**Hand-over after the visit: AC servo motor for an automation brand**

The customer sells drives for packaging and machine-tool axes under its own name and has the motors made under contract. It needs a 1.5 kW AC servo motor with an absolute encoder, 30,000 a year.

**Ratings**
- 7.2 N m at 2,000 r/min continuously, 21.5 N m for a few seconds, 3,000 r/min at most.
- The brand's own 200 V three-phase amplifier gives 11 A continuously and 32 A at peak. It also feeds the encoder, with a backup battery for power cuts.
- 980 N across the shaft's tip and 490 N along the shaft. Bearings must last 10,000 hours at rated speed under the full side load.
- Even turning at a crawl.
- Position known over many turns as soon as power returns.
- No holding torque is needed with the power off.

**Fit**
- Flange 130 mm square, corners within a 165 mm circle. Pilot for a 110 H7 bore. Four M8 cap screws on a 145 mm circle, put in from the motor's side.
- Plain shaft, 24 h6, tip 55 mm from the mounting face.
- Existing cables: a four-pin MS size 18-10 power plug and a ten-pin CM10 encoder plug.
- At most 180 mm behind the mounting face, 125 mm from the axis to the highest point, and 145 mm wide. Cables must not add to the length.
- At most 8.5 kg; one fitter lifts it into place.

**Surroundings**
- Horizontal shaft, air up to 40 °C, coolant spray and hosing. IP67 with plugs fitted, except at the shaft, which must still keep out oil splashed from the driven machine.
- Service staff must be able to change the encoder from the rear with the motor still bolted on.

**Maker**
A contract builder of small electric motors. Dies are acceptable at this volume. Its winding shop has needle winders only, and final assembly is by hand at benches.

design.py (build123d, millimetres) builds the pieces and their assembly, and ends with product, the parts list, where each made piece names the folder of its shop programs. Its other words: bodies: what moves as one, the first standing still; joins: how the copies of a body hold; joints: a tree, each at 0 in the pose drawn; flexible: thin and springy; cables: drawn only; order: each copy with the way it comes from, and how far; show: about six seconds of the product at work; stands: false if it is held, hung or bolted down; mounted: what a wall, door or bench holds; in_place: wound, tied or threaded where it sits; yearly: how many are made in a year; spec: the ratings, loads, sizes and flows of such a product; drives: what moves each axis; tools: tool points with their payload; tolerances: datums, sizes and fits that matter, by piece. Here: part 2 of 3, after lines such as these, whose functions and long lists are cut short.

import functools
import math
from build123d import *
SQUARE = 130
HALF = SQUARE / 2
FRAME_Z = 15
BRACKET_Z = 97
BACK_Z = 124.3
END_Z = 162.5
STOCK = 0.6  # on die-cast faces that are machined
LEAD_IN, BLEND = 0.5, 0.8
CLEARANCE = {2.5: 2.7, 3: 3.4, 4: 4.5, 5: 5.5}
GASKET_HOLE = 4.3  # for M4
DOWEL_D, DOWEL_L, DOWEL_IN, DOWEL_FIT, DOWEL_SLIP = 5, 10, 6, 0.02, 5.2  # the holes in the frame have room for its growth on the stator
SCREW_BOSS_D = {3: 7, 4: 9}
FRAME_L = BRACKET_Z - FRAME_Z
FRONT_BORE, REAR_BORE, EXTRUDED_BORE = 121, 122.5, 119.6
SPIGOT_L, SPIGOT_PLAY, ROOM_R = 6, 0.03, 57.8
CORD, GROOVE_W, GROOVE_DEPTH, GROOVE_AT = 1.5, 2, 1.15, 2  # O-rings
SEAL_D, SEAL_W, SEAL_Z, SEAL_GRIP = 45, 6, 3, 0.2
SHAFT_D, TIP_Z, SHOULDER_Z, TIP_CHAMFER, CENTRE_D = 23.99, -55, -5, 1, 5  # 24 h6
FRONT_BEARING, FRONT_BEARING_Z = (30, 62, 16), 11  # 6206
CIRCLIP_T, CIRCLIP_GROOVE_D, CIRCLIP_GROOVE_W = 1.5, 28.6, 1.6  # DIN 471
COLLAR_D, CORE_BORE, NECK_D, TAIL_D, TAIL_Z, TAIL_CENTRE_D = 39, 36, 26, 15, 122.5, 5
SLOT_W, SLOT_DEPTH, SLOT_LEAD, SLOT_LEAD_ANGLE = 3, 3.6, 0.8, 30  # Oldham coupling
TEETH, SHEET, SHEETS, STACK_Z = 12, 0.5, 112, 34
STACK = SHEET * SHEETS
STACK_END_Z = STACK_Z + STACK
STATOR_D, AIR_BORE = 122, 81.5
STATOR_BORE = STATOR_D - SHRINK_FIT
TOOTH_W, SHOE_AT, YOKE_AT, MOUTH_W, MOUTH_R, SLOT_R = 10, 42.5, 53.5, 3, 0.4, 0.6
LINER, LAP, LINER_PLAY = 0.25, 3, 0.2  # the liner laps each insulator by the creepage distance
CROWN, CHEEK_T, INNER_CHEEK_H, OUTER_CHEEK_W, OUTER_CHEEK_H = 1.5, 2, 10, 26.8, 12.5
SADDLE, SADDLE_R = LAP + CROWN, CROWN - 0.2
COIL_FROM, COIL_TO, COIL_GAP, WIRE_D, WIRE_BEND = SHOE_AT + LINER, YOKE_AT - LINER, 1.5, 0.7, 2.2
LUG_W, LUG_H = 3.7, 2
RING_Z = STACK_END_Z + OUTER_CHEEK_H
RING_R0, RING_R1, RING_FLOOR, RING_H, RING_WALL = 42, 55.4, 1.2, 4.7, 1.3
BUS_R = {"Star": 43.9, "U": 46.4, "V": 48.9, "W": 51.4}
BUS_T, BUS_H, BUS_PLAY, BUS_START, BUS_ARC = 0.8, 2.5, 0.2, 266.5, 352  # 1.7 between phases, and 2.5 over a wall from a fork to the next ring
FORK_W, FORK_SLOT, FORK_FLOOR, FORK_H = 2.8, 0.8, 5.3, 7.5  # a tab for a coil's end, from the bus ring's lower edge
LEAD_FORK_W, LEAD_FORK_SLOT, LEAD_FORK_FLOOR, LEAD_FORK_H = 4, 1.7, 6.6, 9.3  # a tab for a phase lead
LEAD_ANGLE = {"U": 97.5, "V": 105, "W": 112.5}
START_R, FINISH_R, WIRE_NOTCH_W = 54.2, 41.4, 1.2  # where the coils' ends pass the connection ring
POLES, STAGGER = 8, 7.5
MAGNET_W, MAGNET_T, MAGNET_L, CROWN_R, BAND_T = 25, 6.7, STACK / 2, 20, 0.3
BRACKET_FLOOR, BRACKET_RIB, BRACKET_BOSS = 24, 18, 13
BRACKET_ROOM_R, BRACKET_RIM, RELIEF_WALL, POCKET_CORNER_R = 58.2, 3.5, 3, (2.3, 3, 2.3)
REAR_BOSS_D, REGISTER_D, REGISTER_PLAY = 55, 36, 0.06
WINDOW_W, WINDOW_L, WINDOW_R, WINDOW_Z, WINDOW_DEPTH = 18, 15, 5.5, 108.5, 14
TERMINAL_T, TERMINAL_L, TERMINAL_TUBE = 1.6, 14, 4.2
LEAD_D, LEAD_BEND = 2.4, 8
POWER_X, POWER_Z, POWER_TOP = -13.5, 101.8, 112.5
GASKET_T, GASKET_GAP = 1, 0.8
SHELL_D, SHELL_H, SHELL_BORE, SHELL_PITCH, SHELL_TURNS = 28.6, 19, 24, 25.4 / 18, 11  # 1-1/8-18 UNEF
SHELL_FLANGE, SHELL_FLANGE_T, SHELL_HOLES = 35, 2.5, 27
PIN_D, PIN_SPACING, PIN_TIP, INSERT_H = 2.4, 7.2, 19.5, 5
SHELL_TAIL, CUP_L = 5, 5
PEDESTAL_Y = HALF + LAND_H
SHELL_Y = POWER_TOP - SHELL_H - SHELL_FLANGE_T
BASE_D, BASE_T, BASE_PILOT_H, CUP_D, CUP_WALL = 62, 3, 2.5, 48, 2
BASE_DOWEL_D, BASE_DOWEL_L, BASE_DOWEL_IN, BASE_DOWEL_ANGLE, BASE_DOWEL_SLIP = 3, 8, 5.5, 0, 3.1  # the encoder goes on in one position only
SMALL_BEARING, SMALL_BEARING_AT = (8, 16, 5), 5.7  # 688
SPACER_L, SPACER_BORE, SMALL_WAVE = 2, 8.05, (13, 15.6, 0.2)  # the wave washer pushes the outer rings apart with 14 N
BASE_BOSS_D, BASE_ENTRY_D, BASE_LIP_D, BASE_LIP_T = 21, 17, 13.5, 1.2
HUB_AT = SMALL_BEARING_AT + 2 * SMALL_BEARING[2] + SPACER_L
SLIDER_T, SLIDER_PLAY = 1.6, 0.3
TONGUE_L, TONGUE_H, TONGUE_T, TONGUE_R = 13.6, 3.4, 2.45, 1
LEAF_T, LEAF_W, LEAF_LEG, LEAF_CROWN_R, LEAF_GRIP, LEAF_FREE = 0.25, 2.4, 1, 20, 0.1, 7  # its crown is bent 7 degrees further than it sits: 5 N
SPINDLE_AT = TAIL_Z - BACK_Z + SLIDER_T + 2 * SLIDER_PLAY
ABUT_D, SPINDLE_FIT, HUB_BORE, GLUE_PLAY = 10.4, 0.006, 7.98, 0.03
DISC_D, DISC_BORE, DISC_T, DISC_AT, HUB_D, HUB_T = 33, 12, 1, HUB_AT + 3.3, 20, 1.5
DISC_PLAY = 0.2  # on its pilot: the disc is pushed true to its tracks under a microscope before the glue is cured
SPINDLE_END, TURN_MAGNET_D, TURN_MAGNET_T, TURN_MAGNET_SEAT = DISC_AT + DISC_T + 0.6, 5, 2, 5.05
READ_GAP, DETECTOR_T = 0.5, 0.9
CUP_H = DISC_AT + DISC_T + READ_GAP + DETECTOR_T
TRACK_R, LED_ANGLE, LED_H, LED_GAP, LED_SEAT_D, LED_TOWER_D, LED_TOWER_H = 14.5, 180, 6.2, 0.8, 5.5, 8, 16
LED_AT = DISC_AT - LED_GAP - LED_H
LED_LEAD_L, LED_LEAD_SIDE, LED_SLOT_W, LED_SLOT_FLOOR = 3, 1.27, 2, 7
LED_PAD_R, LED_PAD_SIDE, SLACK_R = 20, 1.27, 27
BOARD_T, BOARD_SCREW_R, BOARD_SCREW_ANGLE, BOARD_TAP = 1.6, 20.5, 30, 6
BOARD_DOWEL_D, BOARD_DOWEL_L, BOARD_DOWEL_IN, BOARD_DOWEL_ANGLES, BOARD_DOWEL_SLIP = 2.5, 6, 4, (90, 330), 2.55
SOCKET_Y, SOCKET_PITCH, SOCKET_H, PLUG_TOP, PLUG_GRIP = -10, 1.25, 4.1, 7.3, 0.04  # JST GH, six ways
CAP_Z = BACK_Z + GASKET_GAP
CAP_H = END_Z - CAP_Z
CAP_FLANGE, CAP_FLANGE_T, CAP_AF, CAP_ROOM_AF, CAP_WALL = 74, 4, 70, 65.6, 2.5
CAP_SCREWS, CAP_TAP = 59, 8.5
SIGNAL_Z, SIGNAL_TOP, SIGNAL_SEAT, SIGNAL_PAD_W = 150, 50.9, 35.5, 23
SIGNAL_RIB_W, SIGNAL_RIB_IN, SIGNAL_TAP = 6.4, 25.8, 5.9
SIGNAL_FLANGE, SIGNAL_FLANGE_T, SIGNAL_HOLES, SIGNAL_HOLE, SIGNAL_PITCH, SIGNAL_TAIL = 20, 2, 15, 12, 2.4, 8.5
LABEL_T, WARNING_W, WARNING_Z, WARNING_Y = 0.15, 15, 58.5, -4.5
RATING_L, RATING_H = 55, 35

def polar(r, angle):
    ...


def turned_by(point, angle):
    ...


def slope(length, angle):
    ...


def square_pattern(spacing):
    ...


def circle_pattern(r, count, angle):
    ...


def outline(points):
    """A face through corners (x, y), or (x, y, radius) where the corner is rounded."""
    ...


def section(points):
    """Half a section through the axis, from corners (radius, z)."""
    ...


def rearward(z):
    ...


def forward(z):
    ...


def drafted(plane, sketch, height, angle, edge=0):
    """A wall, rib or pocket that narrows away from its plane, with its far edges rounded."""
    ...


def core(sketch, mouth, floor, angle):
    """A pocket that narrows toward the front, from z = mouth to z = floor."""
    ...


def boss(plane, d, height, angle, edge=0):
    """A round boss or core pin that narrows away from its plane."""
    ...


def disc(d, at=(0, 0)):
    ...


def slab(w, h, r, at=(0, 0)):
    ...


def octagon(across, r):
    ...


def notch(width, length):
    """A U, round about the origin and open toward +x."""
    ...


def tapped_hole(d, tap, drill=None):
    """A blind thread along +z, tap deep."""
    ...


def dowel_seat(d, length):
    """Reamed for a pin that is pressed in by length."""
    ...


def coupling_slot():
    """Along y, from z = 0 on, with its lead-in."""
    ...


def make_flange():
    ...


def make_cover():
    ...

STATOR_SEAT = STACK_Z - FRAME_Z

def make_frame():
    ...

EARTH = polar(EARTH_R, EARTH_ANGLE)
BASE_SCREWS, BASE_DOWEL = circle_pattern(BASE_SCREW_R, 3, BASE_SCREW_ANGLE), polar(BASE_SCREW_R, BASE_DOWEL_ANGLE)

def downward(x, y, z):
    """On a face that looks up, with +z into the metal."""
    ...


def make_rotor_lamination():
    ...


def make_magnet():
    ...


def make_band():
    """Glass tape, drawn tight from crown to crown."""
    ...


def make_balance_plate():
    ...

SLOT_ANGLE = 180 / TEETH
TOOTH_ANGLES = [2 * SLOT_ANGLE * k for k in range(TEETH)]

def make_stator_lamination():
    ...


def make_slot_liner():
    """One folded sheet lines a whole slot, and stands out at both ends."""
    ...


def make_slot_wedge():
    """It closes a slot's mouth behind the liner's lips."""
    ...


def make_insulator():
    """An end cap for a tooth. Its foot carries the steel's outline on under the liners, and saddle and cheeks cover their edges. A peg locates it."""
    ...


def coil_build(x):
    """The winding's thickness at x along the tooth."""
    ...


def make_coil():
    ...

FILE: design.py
def make_connection_ring():
    """It carries the bus rings in four grooves. The coils' ends pass outside and inside it, so nothing is threaded."""
    groove = BUS_T + BUS_PLAY
    rim = BUS_R["W"] + groove / 2 + RING_WALL
    with BuildPart() as ring:
        with BuildSketch():
            Circle(RING_R1)
            Circle(RING_R0, mode=Mode.SUBTRACT)
            with PolarLocations(START_R, TEETH, SLOT_ANGLE):
                add(notch(WIRE_NOTCH_W, 3), mode=Mode.SUBTRACT)
        extrude(amount=RING_FLOOR)
        with BuildSketch(rearward(RING_FLOOR)):  # the walls between the bus rings, and two stops that clock these by their ends
            Circle(rim)
            for r in sorted(BUS_R.values(), reverse=True):
                Circle(r + groove / 2, mode=Mode.SUBTRACT)
                Circle(r - groove / 2)
            Circle(RING_R0, mode=Mode.SUBTRACT)
            for angle, side in ((BUS_START, -1), (BUS_START + BUS_ARC, 1)):
                with PolarLocations((RING_R0 + rim) / 2, 1, angle):
                    with Locations((0, side * (RING_WALL + BUS_PLAY) / 2)):
                        Rectangle(rim - RING_R0 - RING_WALL, RING_WALL)
        extrude(amount=RING_H - RING_FLOOR)
        with BuildSketch():
            with PolarLocations(COIL_TO + CHEEK_T / 2 + 0.2, TEETH):
                Rectangle(1.4, LUG_W)
        extrude(amount=-LUG_H)
    return ring.part


def bus_tabs(bus):
    """{angle: corners (along the ring, up)} of a bus ring's tabs. Each is a fork that stands clear above the connection ring:
    a coil's end is laid in it, and it is pinched shut and fused. The wider fork takes the phase lead's core, above a coil's end where there is one."""
    fork = [(FORK_W / 2, BUS_H), (FORK_W / 2, FORK_H), (FORK_SLOT / 2, FORK_H), (FORK_SLOT / 2, FORK_FLOOR)]
    lead = [(LEAD_FORK_W / 2, BUS_H), (LEAD_FORK_W / 2, LEAD_FORK_H), (LEAD_FORK_SLOT / 2, LEAD_FORK_H), (LEAD_FORK_SLOT / 2, LEAD_FORK_FLOOR)]
    if bus == "Star":
        halves = dict.fromkeys(TOOTH_ANGLES, fork)
    else:
        halves = {angle - SLOT_ANGLE: fork for angle in TOOTH_ANGLES["UVW".index(bus)::3]}
        halves[LEAD_ANGLE[bus]] = lead + [(FORK_SLOT / 2, LEAD_FORK_FLOOR), fork[-1]] * (LEAD_ANGLE[bus] in halves)
    return {(angle - BUS_START) % 360: [*half, *[(-x, y) for x, y in half[::-1]]] for angle, half in halves.items()}


def bus_ring(name):
    r = BUS_R[name]
    with BuildPart() as bus:
        for angle, corners in bus_tabs(name).items():
            extrude(Rot(0, 0, angle) * (Plane.YZ.offset(r) * outline(corners)), BUS_T, both=True)
        with BuildSketch():
            Circle(r + BUS_T / 2)
            Circle(r - BUS_T / 2, mode=Mode.SUBTRACT)
        extrude(amount=LEAD_FORK_H, mode=Mode.INTERSECT)
        with BuildSketch(Plane.XZ):
            with Locations((r, BUS_H / 2)):
                Rectangle(BUS_T, BUS_H)
        revolve(axis=Axis.Z, revolution_arc=BUS_ARC)
    return bus.part


def make_star_ring():
    return bus_ring("Star")


def make_u_ring():
    return bus_ring("U")


def make_v_ring():
    return bus_ring("V")


def make_w_ring():
    return bus_ring("W")


# ---------------------------------------------------------------- encoder

BOARD_SCREWS = circle_pattern(BOARD_SCREW_R, 3, BOARD_SCREW_ANGLE)
BOARD_DOWELS = [polar(BOARD_SCREW_R, angle) for angle in BOARD_DOWEL_ANGLES]
BASE_PILOT_R, BASE_SEAT_R, BASE_BOSS_H = (REGISTER_D - REGISTER_PLAY) / 2, (SMALL_BEARING[1] + GLUE_PLAY) / 2, HUB_AT + BASE_LIP_T
BASE_FRONT = [(BASE_PILOT_R - LEAD_IN, -BASE_PILOT_H), (BASE_PILOT_R, LEAD_IN - BASE_PILOT_H), (BASE_PILOT_R, 0), (BASE_D / 2 - 0.7, 0), (BASE_D / 2 + 2, 2.7)]
BASE_BORE = [(BASE_ENTRY_D / 2 + LEAD_IN, -BASE_PILOT_H), (BASE_ENTRY_D / 2, LEAD_IN - BASE_PILOT_H), (BASE_ENTRY_D / 2, SMALL_BEARING_AT - 1.5),
             (BASE_SEAT_R, SMALL_BEARING_AT - 0.5), (BASE_SEAT_R, HUB_AT), (BASE_LIP_D / 2, HUB_AT), (BASE_LIP_D / 2, BASE_BOSS_H + 0.5)]
LED_SLOT = (TRACK_R - 1.5, TRACK_R + LED_TOWER_D / 2 + 0.5)


@functools.cache
def base_casting():
    """Parted at the front of its plate."""
    nose, top, cup, hub, post = -BASE_PILOT_H - STOCK, CUP_H + STOCK, CUP_D / 2, BASE_BOSS_D / 2, SCREW_BOSS_D[3] / 2
    with BuildPart() as casting:
        revolve(section([(BASE_ENTRY_D / 2 - 0.4, nose), (BASE_PILOT_R + 0.4, nose), (BASE_PILOT_R + 0.7, -STOCK), (BASE_D / 2, -STOCK), (BASE_D / 2 - 0.2, BASE_T),
                         (cup + 0.4, BASE_T, 0.3), (cup, top), (cup - CUP_WALL, top), (cup - CUP_WALL - 0.75, BASE_T, 1), (hub + 0.6, BASE_T, 1), (hub, BASE_BOSS_H),
                         (BASE_LIP_D / 2 - 0.7, BASE_BOSS_H), (BASE_LIP_D / 2 - 0.4, HUB_AT - STOCK), (SMALL_BEARING[1] / 2 - 0.9, HUB_AT - STOCK)]), Axis.Z)
        for angle in (*range(BOARD_SCREW_ANGLE, 360, 120), *BOARD_DOWEL_ANGLES):  # the board's posts stand against the cup's wall
            with PolarLocations(BOARD_SCREW_R, 1, angle):
                add(drafted(rearward(1), outline([(-post, -post, 3), (3, -post), (3, post), (-post, post, 3)]), top - 1, 2.1))
        with PolarLocations(TRACK_R, 1, LED_ANGLE):  # the LED's tower leans on the bearing boss
            add(drafted(rearward(1), slab(LED_TOWER_D + 3, LED_TOWER_D + 1, 3, (-1, 0)), LED_TOWER_H - 1, 2.5))
            add(boss(forward(LED_TOWER_H), LED_SEAT_D - 1.2, LED_TOWER_H - LED_SLOT_FLOOR + 2, 3.1, 0.6), mode=Mode.SUBTRACT)
    return casting.part


def make_encoder_base():
    far = BASE_FRONT[-1][0]
    with BuildPart() as base:
        add(base_casting())
        revolve(section([(0, -4), (far, -4), *BASE_FRONT[::-1], *BASE_BORE, (0, BASE_BOSS_H + 0.5)]), Axis.Z, mode=Mode.SUBTRACT)
        extrude(rearward(CUP_H) * disc(BASE_D), 1, mode=Mode.SUBTRACT)
        with BuildSketch():
            with Locations(BASE_SCREWS):
                Circle(CLEARANCE[3] / 2)
            with Locations(BASE_DOWEL):
                Circle(BASE_DOWEL_SLIP / 2)
        extrude(amount=BASE_T, mode=Mode.SUBTRACT)
        with Locations([Pos(p) * forward(CUP_H).location for p in BOARD_DOWELS]):
            add(dowel_seat(BOARD_DOWEL_D, BOARD_DOWEL_IN), mode=Mode.SUBTRACT)
        with Locations([Pos(p) * forward(CUP_H).location for p in BOARD_SCREWS]):
            add(tapped_hole(2.5, BOARD_TAP), mode=Mode.SUBTRACT)
        extrude(rearward(LED_AT) * disc(LED_SEAT_D, polar(TRACK_R, LED_ANGLE)), LED_TOWER_H - LED_AT, mode=Mode.SUBTRACT)
        with BuildSketch(rearward(LED_SLOT_FLOOR)):  # the way of the LED's wires
            with PolarLocations(sum(LED_SLOT) / 2, 1, LED_ANGLE):
                SlotCenterToCenter(LED_SLOT[1] - LED_SLOT[0], LED_SLOT_W)
        extrude(amount=LED_TOWER_H - LED_SLOT_FLOOR, mode=Mode.SUBTRACT)
    return base.part


SPINDLE_L, SPINDLE_HEAD, SPINDLE_R = SPINDLE_END - SPINDLE_AT, SMALL_BEARING_AT - SPINDLE_AT, (SMALL_BEARING[0] + SPINDLE_FIT) / 2
SPINDLE = [(SPINDLE_R - 0.3, SPINDLE_L), (SPINDLE_R, SPINDLE_L - 0.5), (SPINDLE_R, SPINDLE_HEAD), (ABUT_D / 2, SPINDLE_HEAD), (ABUT_D / 2, SPINDLE_HEAD - 0.5),
           (TAIL_D / 2 - 0.3, SPINDLE_HEAD - 0.5), (TAIL_D / 2, SPINDLE_HEAD - 0.8), (TAIL_D / 2, 0)]


def make_spindle():
    with BuildPart() as spindle:
        revolve(section([(0, 0), (0, SPINDLE_L), *SPINDLE]), Axis.Z)
        add(coupling_slot(), mode=Mode.SUBTRACT)
        extrude(forward(SPINDLE_L) * disc(TURN_MAGNET_SEAT), TURN_MAGNET_T, mode=Mode.SUBTRACT)
    return spindle.part


def make_spacer():
    with BuildPart() as spacer:
        revolve(section([(SPACER_BORE / 2, 0), (ABUT_D / 2, 0), (ABUT_D / 2, SPACER_L), (SPACER_BORE / 2, SPACER_L)]), Axis.Z)
    return spacer.part


TONGUE_BACK = TONGUE_T - SLOT_W / 2
TONGUES = [Pos(0, 0, SLIDER_T) * Rot(0, 0, 90), forward(0).location]
LEAF_CORNER = (TONGUE_L / 2 - TONGUE_R - LEAF_GRIP, TONGUE_BACK - TONGUE_R)
LEAF_SLOPE = math.degrees(math.atan((SLOT_W / 2 - TONGUE_BACK - LEAF_T) / (LEAF_CORNER[0] - 0.5)))


def make_slider():
    """The Oldham coupling's middle piece: a solid tongue on each side, crosswise, with a tapered tip.
    A steel leaf holds each tongue against one flank of its slot, up to 30 N mm; the fastest start asks for 9."""
    end, front = TONGUE_L / 2, -SLOT_W / 2
    plan = outline([(-end, front, 0.6), (end, front, 0.6), (end, TONGUE_BACK, TONGUE_R), (-end, TONGUE_BACK, TONGUE_R)])
    with BuildPart() as tongue:
        extrude(plan, TONGUE_H - SLOT_LEAD)
        add(drafted(rearward(TONGUE_H - SLOT_LEAD), plan, SLOT_LEAD, SLOT_LEAD_ANGLE))
    with BuildPart() as slider:
        extrude(disc(TAIL_D), SLIDER_T)
        with Locations(TONGUES):
            add(tongue.part)
    return slider.part


def leaf_corners(out):
    """The tongue spring's face that lies out beyond its inside."""
    (x, y), r = LEAF_CORNER, TONGUE_R + out
    knee = y + slope(r, 45 - LEAF_SLOPE / 2)
    half = [(x + r, y - LEAF_LEG), (x + r, knee, r)]
    return [*half, (0, knee + slope(x + r, LEAF_SLOPE), LEAF_CROWN_R + out), *[(-p[0], *p[1:]) for p in half[::-1]]]


def make_tongue_spring():
    """A bowed leaf, whose legs clip over the tongue's ends."""
    with BuildPart() as leaf:
        extrude(outline([*leaf_corners(0), *leaf_corners(LEAF_T)[::-1]]), LEAF_W, dir=(0, 0, 1))
    return leaf.part


HUB_L, HUB_SEAT, HUB_PILOT_R = SPINDLE_END - HUB_AT, DISC_AT - HUB_AT, (DISC_BORE - DISC_PLAY) / 2
HUB_BACK = [(HUB_PILOT_R - 0.3, HUB_L), (HUB_PILOT_R, HUB_L - 0.3), (HUB_PILOT_R, HUB_SEAT), (HUB_D / 2, HUB_SEAT), (HUB_D / 2, HUB_SEAT - HUB_T)]


def make_hub():
    bore = HUB_BORE / 2
    with BuildPart() as hub:
        revolve(section([(bore + 0.3, 0), (bore, 0.3), (bore, HUB_L), *HUB_BACK, (ABUT_D / 2, HUB_SEAT - HUB_T), (ABUT_D / 2, 0)]), Axis.Z)
    return hub.part


def make_board():
    with BuildPart() as board:
        with BuildSketch():
            Circle(CUP_D / 2)
            with Locations(BOARD_SCREWS):
                Circle(CLEARANCE[2.5] / 2, mode=Mode.SUBTRACT)
            with Locations(BOARD_DOWELS):
                Circle(BOARD_DOWEL_SLIP / 2, mode=Mode.SUBTRACT)
        extrude(amount=BOARD_T)
    return board.part


SIGNAL_AT = SIGNAL_Z - CAP_Z
SIGNAL_PAD_FROM = SIGNAL_AT - SIGNAL_PAD_W / 2
SIGNAL_SCREWS = [(x, SIGNAL_AT + z) for x, z in square_pattern(SIGNAL_HOLES)]
CAP_CORNER_R = (CAP_FLANGE - CAP_SCREWS) / 2


@functools.cache
def cap_casting():
    """Parted at its rim."""
    rim, pad_top, floor = rearward(-STOCK), SIGNAL_SEAT + 1, CAP_H - CAP_WALL
    with BuildPart() as casting:
        add(drafted(rim, slab(CAP_FLANGE, CAP_FLANGE, CAP_CORNER_R), CAP_FLANGE_T + STOCK, 2.5, 0.5))
        add(drafted(rim, octagon(CAP_AF, 6), CAP_H + STOCK, 1, 2.5))
        fillet(casting.faces().filter_by(Plane.XY).sort_by(Axis.Z)[1].inner_wires()[0].edges(), BLEND)
        add(drafted(rim, slab(SIGNAL_PAD_W + 1.5, 10, 1.5, (0, pad_top - 5)), CAP_H + STOCK, 1))
        add(drafted(rim, octagon(CAP_ROOM_AF, 4), floor + STOCK, 1.7, 1), mode=Mode.SUBTRACT)
        with GridLocations(SIGNAL_HOLES, 1, 2, 1):  # two ribs keep the receptacle's threads blind
            add(core(slab(SIGNAL_RIB_W, 9, 1.5, (0, SIGNAL_RIB_IN + 4.5)), floor + 0.5, SIGNAL_PAD_FROM, 2))
    return casting.part


def make_cap():
    with BuildPart() as cap:
        add(cap_casting())
        extrude(forward(0) * disc(SQUARE), 1, mode=Mode.SUBTRACT)
        with BuildSketch():
            with Locations(square_pattern(CAP_SCREWS)):
                Circle(CLEARANCE[4] / 2)
        extrude(amount=CAP_FLANGE_T, mode=Mode.SUBTRACT)
        with Locations((0, SIGNAL_SEAT, SIGNAL_PAD_FROM)):
            Box(CAP_AF, 3, CAP_H, align=(Align.CENTER, Align.MIN, Align.MIN), mode=Mode.SUBTRACT)
        extrude(downward(0, SIGNAL_SEAT, SIGNAL_AT) * disc(SIGNAL_HOLE), SIGNAL_SEAT - SIGNAL_RIB_IN, mode=Mode.SUBTRACT)
        with Locations([downward(x, SIGNAL_SEAT, z) for x, z in SIGNAL_SCREWS]):
            add(tapped_hole(2.5, SIGNAL_TAP), mode=Mode.SUBTRACT)
    return cap.part


def make_cap_gasket():
    with BuildPart() as gasket:
        with BuildSketch():
            RectangleRounded(CAP_FLANGE, CAP_FLANGE, CAP_CORNER_R)
            add(octagon(CAP_ROOM_AF, 4), mode=Mode.SUBTRACT)
            with Locations(square_pattern(CAP_SCREWS)):
                Circle(GASKET_HOLE / 2, mode=Mode.SUBTRACT)
        extrude(amount=GASKET_T)
    return gasket.part


# ---------------------------------------------------------------- bought pieces

def make_cap_screw(d, length):
    """ISO 4762"""
    head, key = {2.5: (4.5, 2), 3: (5.5, 2.5), 4: (7, 3), 5: (8.5, 4)}[d]
    with BuildPart() as screw:
        revolve(section([(0, -length), (0.38 * d, -length), (d / 2, 0.12 * d - length), (d / 2, 0), (head / 2, 0), (head / 2, 0.9 * d), (0.45 * head, d), (0, d)]), Axis.Z)
        with BuildSketch(forward(d)):
            RegularPolygon(key / 2, 6, major_radius=False)
        extrude(amount=0.55 * d, mode=Mode.SUBTRACT)
    return screw.part


def make_pan_screw(d, length):
    """ISO 7045"""
    head, high = {2.5: (5, 2.1), 4: (8, 3.1)}[d]
    with BuildPart() as screw:
        revolve(section([(0, -length), (0.38 * d, -length), (d / 2, 0.12 * d - length), (d / 2, 0), (head / 2, 0), (head / 2, high, 0.55 * high), (0, high)]), Axis.Z)
        with BuildSketch(forward(high)):
            for turn in (0, 90):
                Rectangle(head / 2, 0.2 * d, rotation=turn)
        extrude(amount=0.6 * high, mode=Mode.SUBTRACT)
    return screw.part


def make_button_screw(d, length):
    """ISO 7380"""
    head, high = 1.9 * d, 0.55 * d
    with BuildPart() as screw:
        with BuildSketch(Plane.XZ):
            with BuildLine():
                Polyline((0.38 * d, high), (0, high), (0, -length), (0.38 * d, -length), (d / 2, 0.12 * d - length), (d / 2, 0), (head / 2, 0), (head / 2, 0.15 * high))
                RadiusArc((head / 2, 0.15 * high), (0.38 * d, high), -d)
            make_face()
        revolve(axis=Axis.Z)
        with BuildSketch(forward(high)):
            RegularPolygon(0.3 * d, 6, major_radius=False)
        extrude(amount=0.4 * d, mode=Mode.SUBTRACT)
    return screw.part


def make_pin(d, length):
    """ISO 2338"""
    with BuildPart() as pin:
        extrude(disc(d), length)
        chamfer(pin.edges().filter_by(GeomType.CIRCLE), d / 10)
    return pin.part


def make_washer(bore, outside, thickness, split=0):
    with BuildPart() as washer:
        with BuildSketch():
            Circle(outside / 2)
            Circle(bore / 2, mode=Mode.SUBTRACT)
            if split:
                Rectangle(outside, split, align=(Align.MIN, Align.CENTER), mode=Mode.SUBTRACT)
        extrude(amount=thickness)
    return washer.part


def ball_track(bore, outside, width, play=0):
    """The section that a bearing's balls sweep."""
    return Plane.XZ * disc(0.3 * (outside - bore) + play, ((bore + outside) / 4, width / 2))


def make_inner_ring(bore, outside, width):
    r, edge = (bore + 0.32 * (outside - bore)) / 2, min(0.6, bore / 30)
    with BuildPart() as ring:
        revolve(section([(bore / 2, edge), (bore / 2 + edge, 0), (r, 0), (r, width), (bore / 2 + edge, width), (bore / 2, width - edge)]), Axis.Z)
        revolve(ball_track(bore, outside, width, 0.06), Axis.Z, mode=Mode.SUBTRACT)
    return ring.part


def make_outer_ring(bore, outside, width):
    """With its balls and seals."""
    r, land, edge = (bore + 0.32 * (outside - bore)) / 2 + 0.05, (outside - 0.3 * (outside - bore)) / 2, min(0.6, bore / 30)
    half = [(r, 0.3), (land, 0.3), (land, 0), (outside / 2 - edge, 0), (outside / 2, edge)]
    with BuildPart() as ring:
        revolve(section([*half, *[(x, width - z) for x, z in half[::-1]]]), Axis.Z)
        revolve(ball_track(bore, outside, width), Axis.Z)
    return ring.part


def make_o_ring(bore):
    with BuildPart() as ring:
        Torus((bore + CORD) / 2, CORD / 2)
    return ring.part


def make_lip_seal():
    """Its open side, toward +z, faces the oil of the driven machine."""
    r, room = FRONT_BEARING[0] / 2, (SEAL_D + SEAL_GRIP - FRONT_BEARING[0]) / 2
    case = [(0.93, 0), (1, 0.1), (1, 0.9), (0.93, 1), (0.76, 1), (0.72, 0.95), (0.72, 0.28)]
    lip = [(0.3, 0.28), (0.25, 0.42), (0.3, 0.56), (0.3, 0.76), (0.36, 0.8), (0.36, 0.88), (0.3, 0.95), (0.23, 0.95), (-0.01, 0.72), (0.205, 0.28), (0.22, 0)]
    with BuildPart() as seal:
        with BuildSketch(Plane.XZ):
            add(outline([(r + a * room, b * SEAL_W) for a, b in case] + [(r + a * SEAL_W, b * SEAL_W) for a, b in lip]))
            with Locations((r + 0.34 * SEAL_W, 0.66 * SEAL_W)):  # the garter spring
                Circle(0.07 * SEAL_W)
        revolve(axis=Axis.Z)
    return seal.part


def make_circlip():
    inner, back, lug, gap = CIRCLIP_GROOVE_D / 2, 3.5, 5, 4.2
    with BuildPart() as ring:
        with BuildSketch():
            with Locations((0, 0.2 * back)):
                Circle(inner + 0.8 * back)
            with Locations((0, -0.6 * inner)):
                Rectangle(gap + 8, inner + lug, align=(Align.CENTER, Align.MAX))
            Circle(inner + lug, mode=Mode.INTERSECT)
            Circle(inner, mode=Mode.SUBTRACT)
            Rectangle(gap, inner + 2 * lug, align=(Align.CENTER, Align.MAX), mode=Mode.SUBTRACT)
            with Locations(*[(s * (gap / 2 + 2), -inner - lug / 2) for s in (1, -1)]):
                Circle(1, mode=Mode.SUBTRACT)
        extrude(amount=CIRCLIP_T)
    return ring.part


def wave_edge(d, rise):
    return Edge.make_spline([(*polar(d / 2, a), rise + polar(rise, 3 * a)[0]) for a in range(0, 360, 10)], periodic=True)


def make_wave_washer(bore, outside, thickness, height):
    rise = (height - thickness) / 2
    with BuildPart() as washer:
        extrude(Face.make_surface_from_curves(wave_edge(bore, rise), wave_edge(outside, rise)), amount=thickness, dir=(0, 0, 1))
    return washer.part


def make_terminal():
    with BuildPart() as lug:
        with BuildSketch():
            Circle(4)
            Rectangle(TERMINAL_L / 2 + 1, TERMINAL_TUBE - 0.4, align=(Align.MIN, Align.CENTER))
            Circle(4.3 / 2, mode=Mode.SUBTRACT)
        extrude(amount=TERMINAL_T)
        extrude(Plane.YZ.offset(TERMINAL_L) * disc(TERMINAL_TUBE, (0, TERMINAL_TUBE / 2)), -TERMINAL_L / 2)
        extrude(Plane.YZ.offset(TERMINAL_L) * disc(2.6, (0, TERMINAL_TUBE / 2)), 1 - TERMINAL_L / 2, mode=Mode.SUBTRACT)
    return lug.part


def make_power_shell():
    """Shell and insert, with the flange's underside on z = 0."""
    r, top = SHELL_D / 2, SHELL_FLANGE_T + SHELL_H
    crests = [top - 1.5 - k * SHELL_PITCH for k in range(SHELL_TURNS)]
    thread = [p for z in crests for p in ((r, z + 0.1), (r, z - 0.1), (r - 0.8, z - SHELL_PITCH / 2))]
    with BuildPart() as shell:
        with BuildSketch():
            RectangleRounded(SHELL_FLANGE, SHELL_FLANGE, 3)
            with Locations(square_pattern(SHELL_HOLES)):
                Circle(3.2 / 2, mode=Mode.SUBTRACT)
        extrude(amount=SHELL_FLANGE_T)
        revolve(section([(0, INSERT_H), (SHELL_BORE / 2, INSERT_H), (SHELL_BORE / 2, top), (r - 1.2, top), *thread, (r - 0.8, 0), (r - 1, 0), (r - 1, -SHELL_TAIL), (0, -SHELL_TAIL)]), Axis.Z)
        with Locations((0, -SHELL_BORE / 2, INSERT_H)):  # the polarising key
            Box(2.4, 2.6, top - INSERT_H - 1.5, align=(Align.CENTER, Align.CENTER, Align.MIN))
        with Locations(square_pattern(PIN_SPACING)):
            add(make_power_pin(), mode=Mode.SUBTRACT)
    return shell.part


def make_power_pin():
    """With its solder cup, and a collar that the insert holds."""
    cup, r = -SHELL_TAIL - CUP_L, PIN_D / 2
    collar = [(r, -1), (r + 0.8, -1), (r + 0.8, 1), (r, 1)]
    with BuildPart() as pin:
        revolve(section([(0, cup + 3), (1.3, cup + 3), (1.3, cup), (1.8, cup), (1.8, -SHELL_TAIL), (r, -SHELL_TAIL), *collar, (r, PIN_TIP, 1.1), (0, PIN_TIP)]), Axis.Z)
    return pin.part


def make_flange_gasket(side, corner, hole, spacing, screw):
    with BuildPart() as gasket:
        with BuildSketch():
            RectangleRounded(side, side, corner)
            Circle(hole / 2, mode=Mode.SUBTRACT)
            with Locations(square_pattern(spacing)):
                Circle(screw / 2, mode=Mode.SUBTRACT)
        extrude(amount=GASKET_T)
    return gasket.part


SIGNAL_PINS = [((k - (count - 1) / 2) * SIGNAL_PITCH, row * 0.9 * SIGNAL_PITCH) for row, count in ((0, 4), (1, 3), (-1, 3)) for k in range(count)]
SIGNAL_Y = SIGNAL_SEAT + GASKET_GAP


def make_signal_receptacle():
    top, tail = SIGNAL_TOP - SIGNAL_Y, SIGNAL_HOLE / 2 - 0.2
    with BuildPart() as shell:
        with BuildSketch():
            RectangleRounded(SIGNAL_FLANGE, SIGNAL_FLANGE, 2)
            with Locations(square_pattern(SIGNAL_HOLES)):
                Circle(CLEARANCE[2.5] / 2, mode=Mode.SUBTRACT)
        extrude(amount=SIGNAL_FLANGE_T)
        revolve(section([(0, 4), (6, 4), (6, top), (7, top), (7.5, top - 0.5), (7.5, top - 5), (6.9, top - 5.5), (6.9, top - 7), (7.5, top - 7.5), (7.5, 0),
                         (tail, 0), (tail, 2.5 - SIGNAL_TAIL), (0, 2.5 - SIGNAL_TAIL)]), Axis.Z)
        with BuildSketch(rearward(-SIGNAL_TAIL)):
            with Locations(SIGNAL_PINS):
                Circle(0.5)
        extrude(amount=SIGNAL_TAIL + top - 4)
    return shell.part


def make_code_disc():
    with BuildPart() as glass:
        with BuildSketch():
            Circle(DISC_D / 2)
            Circle(DISC_BORE / 2, mode=Mode.SUBTRACT)
        extrude(amount=DISC_T)
    return glass.part


def make_turn_magnet():
    with BuildPart() as magnet:
        extrude(disc(TURN_MAGNET_D), TURN_MAGNET_T)
        chamfer(magnet.edges().filter_by(GeomType.CIRCLE), 0.2)
    return magnet.part


def make_led():
    """TO-46 size, with the chip in the focus of its lens."""
    with BuildPart() as led:
        revolve(section([(0, 0), (2.7, 0), (2.7, 0.4), (2.35, 0.4), (2.35, LED_H - 1.6), (2.1, LED_H - 1.6), (1.5, LED_H, 2), (0, LED_H)]), Axis.Z)
        with BuildSketch():
            with GridLocations(2 * LED_LEAD_SIDE, 1, 2, 1):
                Rectangle(0.5, 0.5)
        extrude(amount=-LED_LEAD_L)
    return led.part


def make_detector():
    with BuildPart() as chip:
        with BuildSketch():
            Rectangle(5, 5)
        extrude(amount=DETECTOR_T)
    return chip.part


def make_socket():
    with BuildPart() as socket:
        with BuildSketch():
            Rectangle(10.8, 4.2)
        extrude(amount=SOCKET_H)
        extrude(rearward(1.6) * plug_outline(), SOCKET_H, mode=Mode.SUBTRACT)
    return socket.part


def plug_outline(grip=0):
    """Keyed by a rib on one side."""
    half = [(4.4 + grip / 2, -1.2), (4.4 + grip / 2, 1), (1.5, 1), (1.5, 1.6)]
    return outline([*half, *[(-x, y) for x, y in half[::-1]]])


def make_plug():
    with BuildPart() as plug:
        extrude(rearward(1.6) * plug_outline(PLUG_GRIP), PLUG_TOP - 1.6)
    return plug.part


def make_warning_label():
    with BuildPart() as label:
        with BuildSketch() as flat:
            RegularPolygon(WARNING_W / math.sqrt(3), 3, rotation=90)
            fillet(flat.vertices(), 0.6)
        extrude(amount=LABEL_T)
    return label.part


def make_rating_plate():
    with BuildPart() as label:
        extrude(slab(RATING_L, RATING_H, 2), LABEL_T)
    return label.part


# ---------------------------------------------------------------- places

MOTOR = Location(Plane((0, 0, HALF), x_dir=(-1, 0, 0), z_dir=(0, 1, 0)))
OVER = Rot(180, 0, 0)
FRONT, REAR, UP, DOWN = [0, -1, 0], [0, 1, 0], [0, 0, 1], [0, 0, -1]

BOARD_Z = BACK_Z + CUP_H
GASKET_SINK = (GASKET_T - GASKET_GAP) / 2
BUS_Z = RING_Z + RING_FLOOR


def at(z, xy=(0, 0), angle=0):
    return MOTOR * Pos(*xy, z) * Rot(0, 0, angle)


def upright(x, y, z):
    """For a piece that stands on top of the motor."""
    return Pos(-x, z, HALF + y)


def point(x, y, z):
    return [-x, z, HALF + y]


def wire(d, finish, *stops):
    """Stops are (place, heading) in the motor's frame."""
    return {"d": d, "finish": finish, "through": [["housing", point(*p), [-w[0], w[2], w[1]]] for p, w in stops]}


BACKWARD, FORWARD, UPWARD, INWARD = (0, 0, 1), (0, 0, -1), (0, 1, 0), (0, -1, 0)
CUP_Y = SHELL_Y - SHELL_TAIL - CUP_L


def cup_stops(sx, sz):
    return [((POWER_X + sx * PIN_SPACING / 2, y, POWER_Z + sz * PIN_SPACING / 2), UPWARD) for y in (CUP_Y, CUP_Y + 2.5)]


def radial(r, angle, z, way):
    """A stop that heads outward (1) or inward (-1)."""
    return (*polar(r, angle), z), (*polar(way, angle), 0)


def phase_lead(bus, cup, colour):
    """Its core is brazed into the bus ring's wide fork."""
    z = BUS_Z + LEAD_FORK_FLOOR + LEAD_FORK_SLOT / 2
    x = polar(BUS_R["W"] + 2, LEAD_ANGLE[bus])[0]
    return wire(LEAD_D, f"{colour} plastic", radial(BUS_R[bus] + BUS_T / 2, LEAD_ANGLE[bus], z, 1), ((x, BRACKET_ROOM_R - 2, z), UPWARD), ((x, HALF, z), UPWARD), *cup_stops(*cup))


def earth_lead():
    """It passes behind the forks."""
    x, y, z = EARTH[0] - TERMINAL_L, EARTH[1], BRACKET_Z + BRACKET_BOSS - TERMINAL_TUBE / 2
    behind, window = BUS_Z + LEAD_FORK_H + LEAD_D, WINDOW_Z + WINDOW_L / 2 - LEAD_D
    return wire(LEAD_D, "green plastic", ((x + 4, y, z), (-1, 0, 0)), ((x, y, z), (-1, 0, 0)), ((x - LEAD_BEND, y + polar(LEAD_BEND, 42)[0], z + polar(LEAD_BEND, 42)[1]), (0, *polar(1, 42))),
                ((x - LEAD_BEND, BUS_R["U"], behind), UPWARD), ((x - LEAD_BEND, BRACKET_ROOM_R - 2, window), UPWARD), ((x - LEAD_BEND, HALF, window), UPWARD), *cup_stops(1, -1))


def coil_start(k):
    """It leaves the coil into the lane, rises through a notch in the connection ring's rim, and is laid inward into its phase's fork."""
    angle, z = TOOTH_ANGLES[k] - SLOT_ANGLE, BUS_Z + FORK_FLOOR + WIRE_D / 2
    x = polar(START_R, SLOT_ANGLE)[0]
    y, rise = polar(SADDLE_R + coil_build(x), 45)
    low = STACK_END_Z + SADDLE - SADDLE_R + rise
    return wire(WIRE_D, "copper", ((*turned_by((x, SADDLE_R - TOOTH_W / 2 - LINER - y), TOOTH_ANGLES[k]), low), (*polar(1, TOOTH_ANGLES[k] - 90), 0)),
                *[((*polar(START_R, angle), level), BACKWARD) for level in (low + 3.5, z - WIRE_BEND)],
                radial(START_R - WIRE_BEND, angle, z, -1), radial(BUS_R["UVW"[k % 3]] - BUS_T / 2, angle, z, -1))


def coil_finish(k):
    """It leaves the coil's crown over the inner cheek, rises inside the connection ring, and is laid outward into the star ring's fork."""
    angle, z, low = TOOTH_ANGLES[k], BUS_Z + FORK_FLOOR + WIRE_D / 2, STACK_END_Z + INNER_CHEEK_H + WIRE_D
    crown = COIL_FROM + (low - STACK_END_Z - SADDLE - coil_build(COIL_FROM)) / slope(1, SLOT_ANGLE)
    return wire(WIRE_D, "copper", radial(crown, angle, low, -1), radial(FINISH_R + WIRE_BEND, angle, low, -1),
                *[((*polar(FINISH_R, angle), level), BACKWARD) for level in (low + WIRE_BEND, z - WIRE_BEND)],
                radial(FINISH_R + WIRE_BEND, angle, z, 1), radial(BUS_R["Star"] + BUS_T / 2, angle, z, 1))


def signal_wire(way, pin, colour):
    """It lies in a loop behind the board, which lets the cap be lifted far enough to reach the plug."""
    x, r, top = (way - 2.5) * SOCKET_PITCH, SLACK_R - way, BOARD_Z + BOARD_T + PLUG_TOP
    loop = [((*polar(r, a), top), (*polar(1, a - 90), 0)) for a in (45, 0, -45)]
    return wire(0.7, f"{colour} plastic", ((pin[0], SIGNAL_Y - SIGNAL_TAIL, SIGNAL_Z + pin[1]), INWARD), *loop,
                ((x, SOCKET_Y - 2.7, top + 2.7), UPWARD), ((x, SOCKET_Y, top), FORWARD))


def led_wire(side, colour):
    start, z = TRACK_R + side * LED_LEAD_SIDE, BACK_Z + LED_AT - LED_LEAD_L
    bend = (LED_PAD_R - side * 0.4 - start) / 2
    spot = lambda r, across, z: (*turned_by((r, across), LED_ANGLE), z)
    return wire(0.5, f"{colour} plastic", (spot(start, 0, z), FORWARD), (spot(start + bend, 0, z - bend), (*polar(1, LED_ANGLE), 0)), (spot(start + 2 * bend, 0, z), BACKWARD),
                (spot(LED_PAD_R, side * LED_PAD_SIDE, BOARD_Z), BACKWARD))


def copies(name, count, first=1):
    return [f"{name}-{k}" for k in range(first, first + count)]


def put(names, way, travel):
    return {"put": [names] if isinstance(names, str) else names, "from": way, "travel": travel}


def stacked(sheets):
    return [{"put": sheets[:1]}, *[put(sheet, REAR, 3) for sheet in sheets[1:]]]


def bearing(name, bought, grams):
    """The two rings of one bearing."""
    return {f"{name} {ring} ring": {"bought": bought, "material": "bearing steel 100Cr6", "finish": "bright steel", "grams": round(grams * share, 1)} for ring, share in (("inner", 0.3), ("outer", 0.7))}


STATOR_SHEETS, ROTOR_SHEETS = copies("Stator lamination", SHEETS), copies("Rotor lamination", SHEETS)
FRONT_INSULATORS, REAR_INSULATORS = copies("Tooth insulator", TEETH), copies("Tooth insulator", TEETH, TEETH + 1)
COILS, MAGNETS = copies("Coil", TEETH), copies("Magnet", 2 * POLES)
LINERS, WEDGES = copies("Slot liner", TEETH), copies("Slot wedge", TEETH)
BUS_RINGS = [f"{bus} ring-1" for bus in BUS_R]
BODY_PAINT, BLACK_PAINT = "#2b3a42 paint", "#17181c paint"
POWER_RECEPTACLE = "box mounting receptacle MS3102A18-10P, 4 pins size 12, 500 V 23 A, conductive black plating"

product = {
    "name": "AC servo motor, 130 mm flange, 1.5 kW",
    "yearly": 30000,
    "pieces": {
        "Front flange": {"folder": "front_flange", "material": "aluminium A380", "finish": "aluminium"},
        "Seal cover": {"folder": "seal_cover", "material": "aluminium A380", "finish": "#92979b cast aluminium"},
        "Frame": {"folder": "frame", "material": "aluminium 6063-T6", "finish": BODY_PAINT},
        "Rear bracket": {"folder": "rear_bracket", "material": "aluminium A380", "finish": BODY_PAINT},
        "Pedestal": {"folder": "pedestal", "material": "aluminium A380", "finish": BLACK_PAINT},
        "Pedestal gasket": {"folder": "pedestal_gasket", "material": "rubber NBR", "finish": "black rubber"},
        "Shaft": {"folder": "shaft", "material": "steel C45", "finish": "bright steel"},
        "Rotor lamination": {"folder": "rotor_lamination", "material": "electrical steel M400-50A", "finish": "steel"},
        "Balance plate": {"folder": "balance_plate", "material": "stainless steel 304", "finish": "stainless steel"},
        "Stator lamination": {"folder": "stator_lamination", "material": "electrical steel M400-50A", "finish": "steel"},
        "Tooth insulator": {"folder": "tooth_insulator", "material": "PBT-GF30 V0", "finish": "#e3d6ae plastic"},
        "Slot wedge": {"folder": "slot_wedge", "material": "PET", "finish": "#e9e4d4 plastic"},  # class F polyester laminate
        "Connection ring": {"folder": "connection_ring", "material": "PBT-GF30 V0", "finish": "#e3d6ae plastic"},
        **{f"{bus} ring": {"folder": f"{bus.lower()}_ring", "material": "copper", "finish": "tin"} for bus in BUS_R},
        "Encoder base": {"folder": "encoder_base", "material": "aluminium A380", "finish": "cast aluminium"},
        "Encoder spindle": {"folder": "encoder_spindle", "material": "stainless steel 303", "finish": "stainless steel"},
        "Bearing spacer": {"folder": "bearing_spacer", "material": "stainless steel 303", "finish": "stainless steel"},
        "Oldham slider": {"folder": "oldham_slider", "material": "PPS-GF40", "finish": "black plastic"},  # the grade with PTFE, greased
        "Tongue spring": {"folder": "tongue_spring", "material": "stainless spring steel 301", "finish": "stainless steel", "flexible": True},
        "Disc hub": {"folder": "disc_hub", "material": "aluminium 6061-T6", "finish": "aluminium"},
        "Encoder board": {"folder": "encoder_board", "material": "FR4", "finish": "green plastic"},
        "Encoder cap": {"folder": "encoder_cap", "material": "aluminium A380", "finish": BLACK_PAINT},
        "Cap gasket": {"folder": "cap_gasket", "material": "rubber NBR", "finish": "black rubber"},
        "Coil": {"bought": "enamelled copper wire 0.63 mm, class 180, 100 turns wound on the tooth", "material": "copper", "finish": "copper", "grams": 47},
        "Slot liner": {"bought": "slot insulation from the roll, class F polyester laminate (DMD) 0.25, creased by the inserting machine", "material": "PET", "finish": "#e9e4d4 plastic", "grams": 0.9},
        "Magnet": {"bought": "sintered NdFeB magnet N42SH, crowned, 25 x 28 x 6.7, nickel-plated", "material": "NdFeB", "finish": "nickel", "grams": 28},
        "Magnet band": {"bought": "resin-impregnated glass banding tape 0.3 x 28", "material": "glass fibre", "finish": "#d8cf9a plastic", "grams": 4},
        **bearing("Front bearing", "deep groove ball bearing 6206-2RS C3, 30 x 62 x 16, 19.5 kN", 200),
        **bearing("Rear bearing", "BEARING 6204", 106),
        **bearing("Encoder bearing", "BEARING 688", 4),
        "Circlip": {"bought": "shaft circlip DIN 471 30 x 1.5, groove 28.6 x 1.6", "material": "spring steel", "finish": "blackened spring steel", "grams": 3.2, "flexible": True},
        "Wave washer": {"bought": "wave spring washer for bearing 6204, 46.6 x 39.2 x 0.6, 3.3 high when free, 90 N at 2.2", "material": "spring steel", "finish": "bright steel", "grams": 2.3, "flexible": True},
        "Encoder wave washer": {"bought": "wave spring washer for bearing 688, 15.6 x 13 x 0.2, 2.5 high when free, 14 N at 2", "material": "spring steel", "finish": "bright steel", "grams": 0.1, "flexible": True},
        "Lip seal": {"bought": "rotary shaft seal 30 x 45 x 6, type A, nbr", "material": "rubber", "finish": "black rubber", "grams": 16},
        "Cover O-ring": {"bought": "ORING 59x1.5", "material": "rubber NBR"},
        "Flange O-ring": {"bought": "ORING 118x1.5", "material": "rubber NBR"},
        "Bracket O-ring": {"bought": "ORING 120x1.5", "material": "rubber NBR"},
        "Receptacle O-ring": {"bought": "ORING 29x1.5", "material": "rubber NBR"},
        "Dowel": {"bought": "ISO2338 5x10"},
        "Stator key": {"bought": "ISO2338 3x6"},
        "Encoder dowel": {"bought": "ISO2338 3x8"},
        "Board dowel": {"bought": "ISO2338 2.5x6"},
        # All screws but the earth screw carry a locking patch. Flange, frame, bracket, pedestal and power receptacle meet metal to metal
        # on faces that are masked for painting, and these earth them; no rubber lies in the screws' path of force
        "Flange screw": {"bought": "ISO4762 M5x20", "finish": "zinc steel"},
        "Cover screw": {"bought": "ISO4762 M4x10", "finish": "zinc steel"},  # tightened crosswise to 1 N m over the patch's drag, as the cover bears only on the bearing
        "Bracket screw": {"bought": "ISO7380 M5x40", "finish": "zinc steel"},
        "Pedestal screw": {"bought": "ISO7045 M4x12", "finish": "zinc steel"},
        "Receptacle screw": {"bought": "ISO4762 M3x10", "finish": "zinc steel"},
        "Earth screw": {"bought": "ISO4762 M4x10", "finish": "zinc steel"},
        "Base screw": {"bought": "ISO4762 M3x10", "finish": "zinc steel"},
        "Board screw": {"bought": "ISO7045 M2.5x6", "finish": "zinc steel"},
        "Cap screw": {"bought": "ISO4762 M4x12", "finish": "zinc steel"},
        "Signal screw": {"bought": "ISO4762 M2.5x8", "finish": "zinc steel"},
        "Lock washer": {"bought": "spring lock washer M4, DIN 7980, square section, 4.1 x 7 x 1.2", "material": "zinc steel", "finish": "zinc steel", "grams": 0.2},
        "Earth terminal": {"bought": "bare ring terminal 2.5 mm2, M4", "material": "copper, tinned", "finish": "tin", "grams": 1.2},
        "Power receptacle": {"bought": POWER_RECEPTACLE, "material": "aluminium", "finish": "#2a2c2e paint", "grams": 27},
        "Power pin": {"bought": POWER_RECEPTACLE, "material": "brass", "finish": "silver", "grams": 1.2},
        "Encoder receptacle": {"bought": "round receptacle CM10-R10P, 10 pins, 100 V 3 A", "material": "zinc", "finish": "nickel", "grams": 12},
        "Signal gasket": {"bought": "flange gasket for CM10-R10P", "material": "rubber NBR", "finish": "black rubber", "grams": 0.3},
        "Code disc": {"bought": "chrome-on-glass nonius code disc 33 x 12 x 1, 1024 lines", "material": "glass", "finish": "clear", "grams": 1.9},
        "Encoder LED": {"bought": "infrared encoder LED with collimating lens, TO-46 size, insulated case, 850 nm, beam 4 wide and parallel within 1.5 deg, 1.5 V 0.03 W", "material": "glass", "finish": "clear", "grams": 0.3},
        "Turn magnet": {"bought": "NdFeB disc magnet N35SH 5 x 2, magnetised across its diameter", "material": "NdFeB", "finish": "nickel", "grams": 0.3},
        "Detector": {"bought": "photodiode array iC-PN3324, QFN 5 x 5, 5 V", "material": "epoxy", "finish": "black plastic", "grams": 0.1},
        "Board socket": {"bought": "JST GH header BM06B-GHS-TBT, 6 ways, 50 V 1 A", "material": "PA9T", "finish": "white plastic", "grams": 0.2},
        "Lead plug": {"bought": "JST GH plug GHR-06V-S, 6 ways, 50 V 1 A", "material": "PBT", "finish": "white plastic", "grams": 0.1},
        "Warning label": {"bought": "self-adhesive polyester label, triangle 15", "material": "PET", "finish": "#e6e8d8 plastic", "grams": 0.03},
        "Rating plate": {"bought": "self-adhesive polyester label 55 x 35", "material": "PET", "finish": "#c8cacc plastic", "grams": 0.4},
    },
    "bodies": {
        "housing": ["Frame-1"],
        # Slider and encoder spindle turn with the shaft, but float against it by the coupling's play
        "rotor": ["Shaft-1", *ROTOR_SHEETS, *copies("Balance plate", 2), *MAGNETS, *copies("Magnet band", 2), "Front bearing inner ring-1", "Rear bearing inner ring-1", "Circlip-1",
                  "Oldham slider-1", *copies("Tongue spring", 2), "Encoder spindle-1", *copies("Encoder bearing inner ring", 2), "Bearing spacer-1", "Disc hub-1", "Code disc-1", "Turn magnet-1"],
    },
    "joins": [
        # Both stacks are bonded by the sheet's baking varnish
        *[[a, b, "glue"] for sheets in (STATOR_SHEETS, ROTOR_SHEETS) for a, b in zip(sheets, sheets[1:])],
        # The stator is shrunk into the hot frame; the cores are pressed on the shaft with retaining compound
        *[[sheet, "Frame-1", "press"] for sheet in STATOR_SHEETS],
        *[[sheet, "Shaft-1", "press"] for sheet in ROTOR_SHEETS],
        ["Stator key-1", "Frame-1", "press"],
        *[[half, STATOR_SHEETS[0], "glue"] for half in FRONT_INSULATORS],
        *[[half, STATOR_SHEETS[-1], "glue"] for half in REAR_INSULATORS],
        *[[liner, half, "glue"] for liner, half in zip(LINERS, REAR_INSULATORS)],
        *[[wedge, liner, "glue"] for wedge, liner in zip(WEDGES, LINERS)],
        *[[coil, half, "glue"] for coil, half in zip(COILS, REAR_INSULATORS)],
        *[["Connection ring-1", half, "glue"] for half in REAR_INSULATORS],
        *[[bus, "Connection ring-1", "glue"] for bus in BUS_RINGS],
        *[[plate, "Shaft-1", "press"] for plate in copies("Balance plate", 2)],
        *[[magnet, ROTOR_SHEETS[SHEETS // 4 + k // POLES * SHEETS // 2], "glue"] for k, magnet in enumerate(MAGNETS)],
        *[[f"Magnet band-{k // POLES + 1}", magnet, "glue"] for k, magnet in enumerate(MAGNETS)],
        ["Front bearing inner ring-1", "Shaft-1", "press"], ["Rear bearing inner ring-1", "Shaft-1", "press"], ["Front bearing outer ring-1", "Front flange-1", "press"],
        ["Lip seal-1", "Seal cover-1", "press"], ["Dowel-1", "Front flange-1", "press"], ["Dowel-2", "Rear bracket-1", "press"],
        ["Encoder dowel-1", "Rear bracket-1", "press"], *[[pin, "Encoder base-1", "press"] for pin in copies("Board dowel", 2)],
        *[[leaf, "Oldham slider-1", "clamp"] for leaf in copies("Tongue spring", 2)],
        *[[ring, "Encoder spindle-1", "press"] for ring in copies("Encoder bearing inner ring", 2)],
        # The glue sets with the wave washer's preload on the rings
        *[[ring, "Encoder base-1", "glue"] for ring in copies("Encoder bearing outer ring", 2)],
        ["Disc hub-1", "Encoder spindle-1", "press"], ["Code disc-1", "Disc hub-1", "glue"], ["Encoder LED-1", "Encoder base-1", "glue"], ["Turn magnet-1", "Encoder spindle-1", "glue"],
        ["Detector-1", "Encoder board-1", "solder"], ["Board socket-1", "Encoder board-1", "solder"],
        ["Lead plug-1", "Board socket-1", "press"],  # the plug also has a latch
        ["Pedestal gasket-1", "Rear bracket-1", "glue"],  # by its adhesive back, so that it stays while the leads are drawn through
        ["Warning label-1", "Frame-1", "glue"], ["Rating plate-1", "Frame-1", "glue"],
    ],
    "joints": [{"name": "shaft", "type": "hinge", "on": "housing", "moves": "rotor", "at": point(0, 0, FRONT_BEARING_Z), "axis": FRONT}],
    # 0.74 N m for each ampere: 9.7 A rated and 29 A peak, direct drive, 134 V induced at the top speed of 3000 r/min
    "drives": [{"joint": "shaft", "by": ["Coil-1", "Magnet-1"], "rated": 7.2, "peak": 21.5, "speed": 18000, "brake": False}],
    "tools": [{"on": "Shaft-1", "at": point(0, 0, TIP_Z), "payload_kg": 100}],  # a motor has no payload: this is its rated side load, 980 N at the tip
    "stands": False, "mounted": ["Front flange-1"],
    "tolerances": {
        "Stator lamination": {"features": [{"at": [0, STATOR_D / 2, SHEET / 2], "size": [-0.05, 0.06]}]},
        "Frame": {"features": [{"at": [0, STATOR_BORE / 2, STATOR_SEAT + STACK / 2], "size": "H6"},
                               {"at": [0, FRONT_BORE / 2, SPIGOT_L / 2], "size": "H7"}, {"at": [0, REAR_BORE / 2, FRAME_L - SPIGOT_L / 2], "size": "H7"}]},
        "Encoder spindle": {"features": [{"at": [0, SPINDLE_R, SPINDLE_L / 2], "size": "h6"}]},
        "Disc hub": {"features": [{"at": [0, HUB_BORE / 2, HUB_L / 2], "size": "H6"}]},
    },
    # Supply rails, all from the separate 2 kW amplifier, which also holds the stop circuit (safe torque off) and the overload trip:
    #   U, V, W   200 V three-phase, 9.7 A rated, 29 A for seconds: pins A, B, C, leads of 1.5 mm2, bus rings of 2 mm2, four coils each, star ring; all 27 joints are forks
    #   Earth     pin D, 1.5 mm2, ring terminal on its own screw in the rear bracket; pedestal and receptacle through their bare seats
    #   +5 V      0.15 A at most: encoder receptacle, plug, encoder board; from there the detector, the interpolator, the LED (19 mA at most) and the RS-485 driver
    #   Battery   3.6 V, under 10 microamperes: only the sleeping controller and two magnetic latches, which count the turns of the spindle's magnet
    #   The position leaves on the RS-485 pair; the sixth wire is the shield
    # There is no brake and no fan.
    # The four power leads are cut 20 longer than drawn, to be soldered above the pedestal and stowed in it
    "cables": [
        phase_lead("U", (1, 1), "red"),
        phase_lead("V", (-1, 1), "white"),
        phase_lead("W", (-1, -1), "black"),
        earth_lead(),
        *[end(k) for k in range(TEETH) for end in (coil_start, coil_finish)],
        *[signal_wire(way, SIGNAL_PINS[pin], colour) for way, (pin, colour) in enumerate(zip((3, 6, 2, 1, 4, 0), ("red", "black", "blue", "white", "orange", "green")))],
        led_wire(1, "red"), led_wire(-1, "black"),
    ],
    "order": [
        {"group": "stator", "steps": [
            *stacked(STATOR_SHEETS),
            put(LINERS, REAR, 62), put(FRONT_INSULATORS, FRONT, 10), put(REAR_INSULATORS, REAR, 10),
            {"put": COILS, "in_place": "wound"}, put(WEDGES, REAR, 75),
            put("Connection ring-1", REAR, 10), put(BUS_RINGS, REAR, 10)]},
        {"group": "front core", "steps": stacked(ROTOR_SHEETS[:SHEETS // 2])},
        {"group": "rear core", "steps": stacked(ROTOR_SHEETS[SHEETS // 2:])},
        {"group": "rotor", "steps": [
            {"put": ["Shaft-1"]},
            put("Balance plate-1", REAR, 95),
            put("@front core", REAR, 95), put(MAGNETS[:POLES], REAR, 95),
            put("@rear core", REAR, 65), put(MAGNETS[POLES:], REAR, 65),
            {"put": ["Magnet band-1"], "in_place": "wound"}, {"put": ["Magnet band-2"], "in_place": "wound"},
            put("Balance plate-2", REAR, 35),
            put(["Rear bearing inner ring-1", "Rear bearing outer ring-1"], REAR, 22)]},
        {"group": "cover", "steps": [{"put": ["Seal cover-1"]}, put("Lip seal-1", REAR, 12), put("Cover O-ring-1", REAR, 8)]},
        {"group": "front", "steps": [
            {"put": ["Front flange-1"]}, put("Dowel-1", REAR, 25), put("Flange O-ring-1", REAR, 15),
            put(["Front bearing inner ring-1", "Front bearing outer ring-1"], FRONT, 35),
            put("@rotor", REAR, 90), put("Circlip-1", FRONT, 70), put("@cover", FRONT, 70), put(copies("Cover screw", 4), FRONT, 20)]},
        {"group": "bracket", "steps": [
            {"put": ["Rear bracket-1"]}, put("Dowel-2", FRONT, 15), put("Encoder dowel-1", REAR, 10), put("Bracket O-ring-1", FRONT, 8),
            put("Earth terminal-1", FRONT, 25), put("Lock washer-1", FRONT, 25), put("Earth screw-1", FRONT, 30), put("Wave washer-1", FRONT, 32)]},
        {"group": "board", "steps": [{"put": ["Encoder board-1"]}, put("Detector-1", FRONT, 5), put("Board socket-1", REAR, 5)]},
        {"group": "spindle", "steps": [
            {"put": ["Encoder spindle-1"]}, put("Turn magnet-1", REAR, 5),
            put(["Encoder bearing inner ring-1", "Encoder bearing outer ring-1"], REAR, 20), put("Bearing spacer-1", REAR, 15)]},
        {"group": "encoder", "steps": [
            {"put": ["Encoder base-1"]}, put(copies("Board dowel", 2), REAR, 8),
            put(["Encoder bearing inner ring-2", "Encoder bearing outer ring-2"], FRONT, 23), put("Encoder wave washer-1", FRONT, 18), put("@spindle", FRONT, 28),
            put("Encoder LED-1", REAR, 15), put("Disc hub-1", REAR, 10), put("Code disc-1", REAR, 6),
            put("@board", REAR, 8), put(copies("Board screw", 3), REAR, 12)]},
        {"group": "slider", "steps": [{"put": ["Oldham slider-1"]}, put("Tongue spring-1", REAR, 5), put("Tongue spring-2", FRONT, 5)]},
        {"group": "cap", "steps": [
            {"put": ["Encoder cap-1"]}, put("Signal gasket-1", UP, 5), put("Encoder receptacle-1", UP, 15), put(copies("Signal screw", 4), UP, 22)]},
        {"put": ["Frame-1"]},
        put("Stator key-1", [-1, 0, 0], 8), put("@stator", REAR, 80),  # when it has cooled, the frame is skimmed and painted
        put("@bracket", REAR, 20), put(copies("Bracket screw", 4), REAR, 45),
        put("@front", FRONT, 115), put(copies("Flange screw", 4), FRONT, 35),
        put("Pedestal gasket-1", UP, 5), put("Pedestal-1", UP, 10), put(copies("Pedestal screw", 4), UP, 35),
        put("Receptacle O-ring-1", UP, 5), put(["Power receptacle-1", *copies("Power pin", 4)], UP, 15), put(copies("Receptacle screw", 4), UP, 30),
        put("@slider", REAR, 12), put("@encoder", REAR, 12), put(copies("Base screw", 3), REAR, 35),
        put("Lead plug-1", REAR, 8), put("Cap gasket-1", REAR, 35), put("@cap", REAR, 35), put(copies("Cap screw", 4), REAR, 48),
        put("Warning label-1", [1, 0, 0], 5), put("Rating plate-1", [-1, 0, 0], 5),
    ],
    "show": [{"move": {"shaft": 90}, "seconds": 0.6}, {"move": {"shaft": 180}, "seconds": 0.6}, {"move": {"shaft": 1260}, "seconds": 2.6, "steady": True}, {"move": {"shaft": 0}, "seconds": 2.2}],
    "spec": {
        "size": [SQUARE, END_Z - TIP_Z, HALF + POWER_TOP],
        "grams": 7300,
        "volts": 200, "watts": 1500, "ip": 67,  # except where the shaft passes through
        "mates": [["Front flange-1", "PCD 145"]],
        "loads": [{"on": "Shaft-1", "newtons": 980, "way": DOWN, "at": point(0, 0, TIP_Z)}, {"on": "Shaft-1", "newtons": 490, "way": REAR, "at": point(0, 0, TIP_Z)},
                  {"joint": "shaft", "newton_metres": 21.5}],
    },
}

if __name__ == "__main__":
    stator_sheet, rotor_sheet, insulator, coil = make_stator_lamination(), make_rotor_lamination(), make_insulator(), make_coil()
    magnet, band, plate, dowel, pin = make_magnet(), make_band(), make_balance_plate(), make_pin(DOWEL_D, DOWEL_L), make_power_pin()
    small_inner, small_outer = make_inner_ring(*SMALL_BEARING), make_outer_ring(*SMALL_BEARING)
    m5x20, m4x10, m4x12, m3x10, m2x8 = (make_cap_screw(*size) for size in ((5, 20), (4, 10), (4, 12), (3, 10), (2.5, 8)))
    m5x40, pan4x12, pan2x6 = make_button_screw(5, 40), make_pan_screw(4, 12), make_pan_screw(2.5, 6)
    liner, wedge, leaf, board_dowel = make_slot_liner(), make_slot_wedge(), make_tongue_spring(), make_pin(BOARD_DOWEL_D, BOARD_DOWEL_L)
    rows = [(STACK_Z, STAGGER / 2), (STACK_Z + MAGNET_L, -STAGGER / 2)]
    small_bearings = [at(BACK_Z + SMALL_BEARING_AT + k * (SMALL_BEARING[2] + SPACER_L)) for k in range(2)]
    between_bearings = at(BACK_Z + SMALL_BEARING_AT + SMALL_BEARING[2])
    bus, slider = at(BUS_Z, angle=BUS_START), at(TAIL_Z + SLIDER_PLAY, angle=90)
    pedestal, shell, signal = upright(POWER_X, PEDESTAL_Y, POWER_Z), upright(POWER_X, SHELL_Y, POWER_Z), upright(0, SIGNAL_Y, SIGNAL_Z)
    under = Pos(0, 0, -GASKET_GAP - GASKET_SINK)
    socket, earth = at(BOARD_Z + BOARD_T, (0, SOCKET_Y)), at(BRACKET_Z + BRACKET_BOSS - TERMINAL_T, EARTH) * OVER
    assembly = Compound(children=[
        at(FRAME_Z) * make_frame(),  # Frame-1
        at(0) * make_flange(),  # Front flange-1
        at(0) * make_cover(),  # Seal cover-1
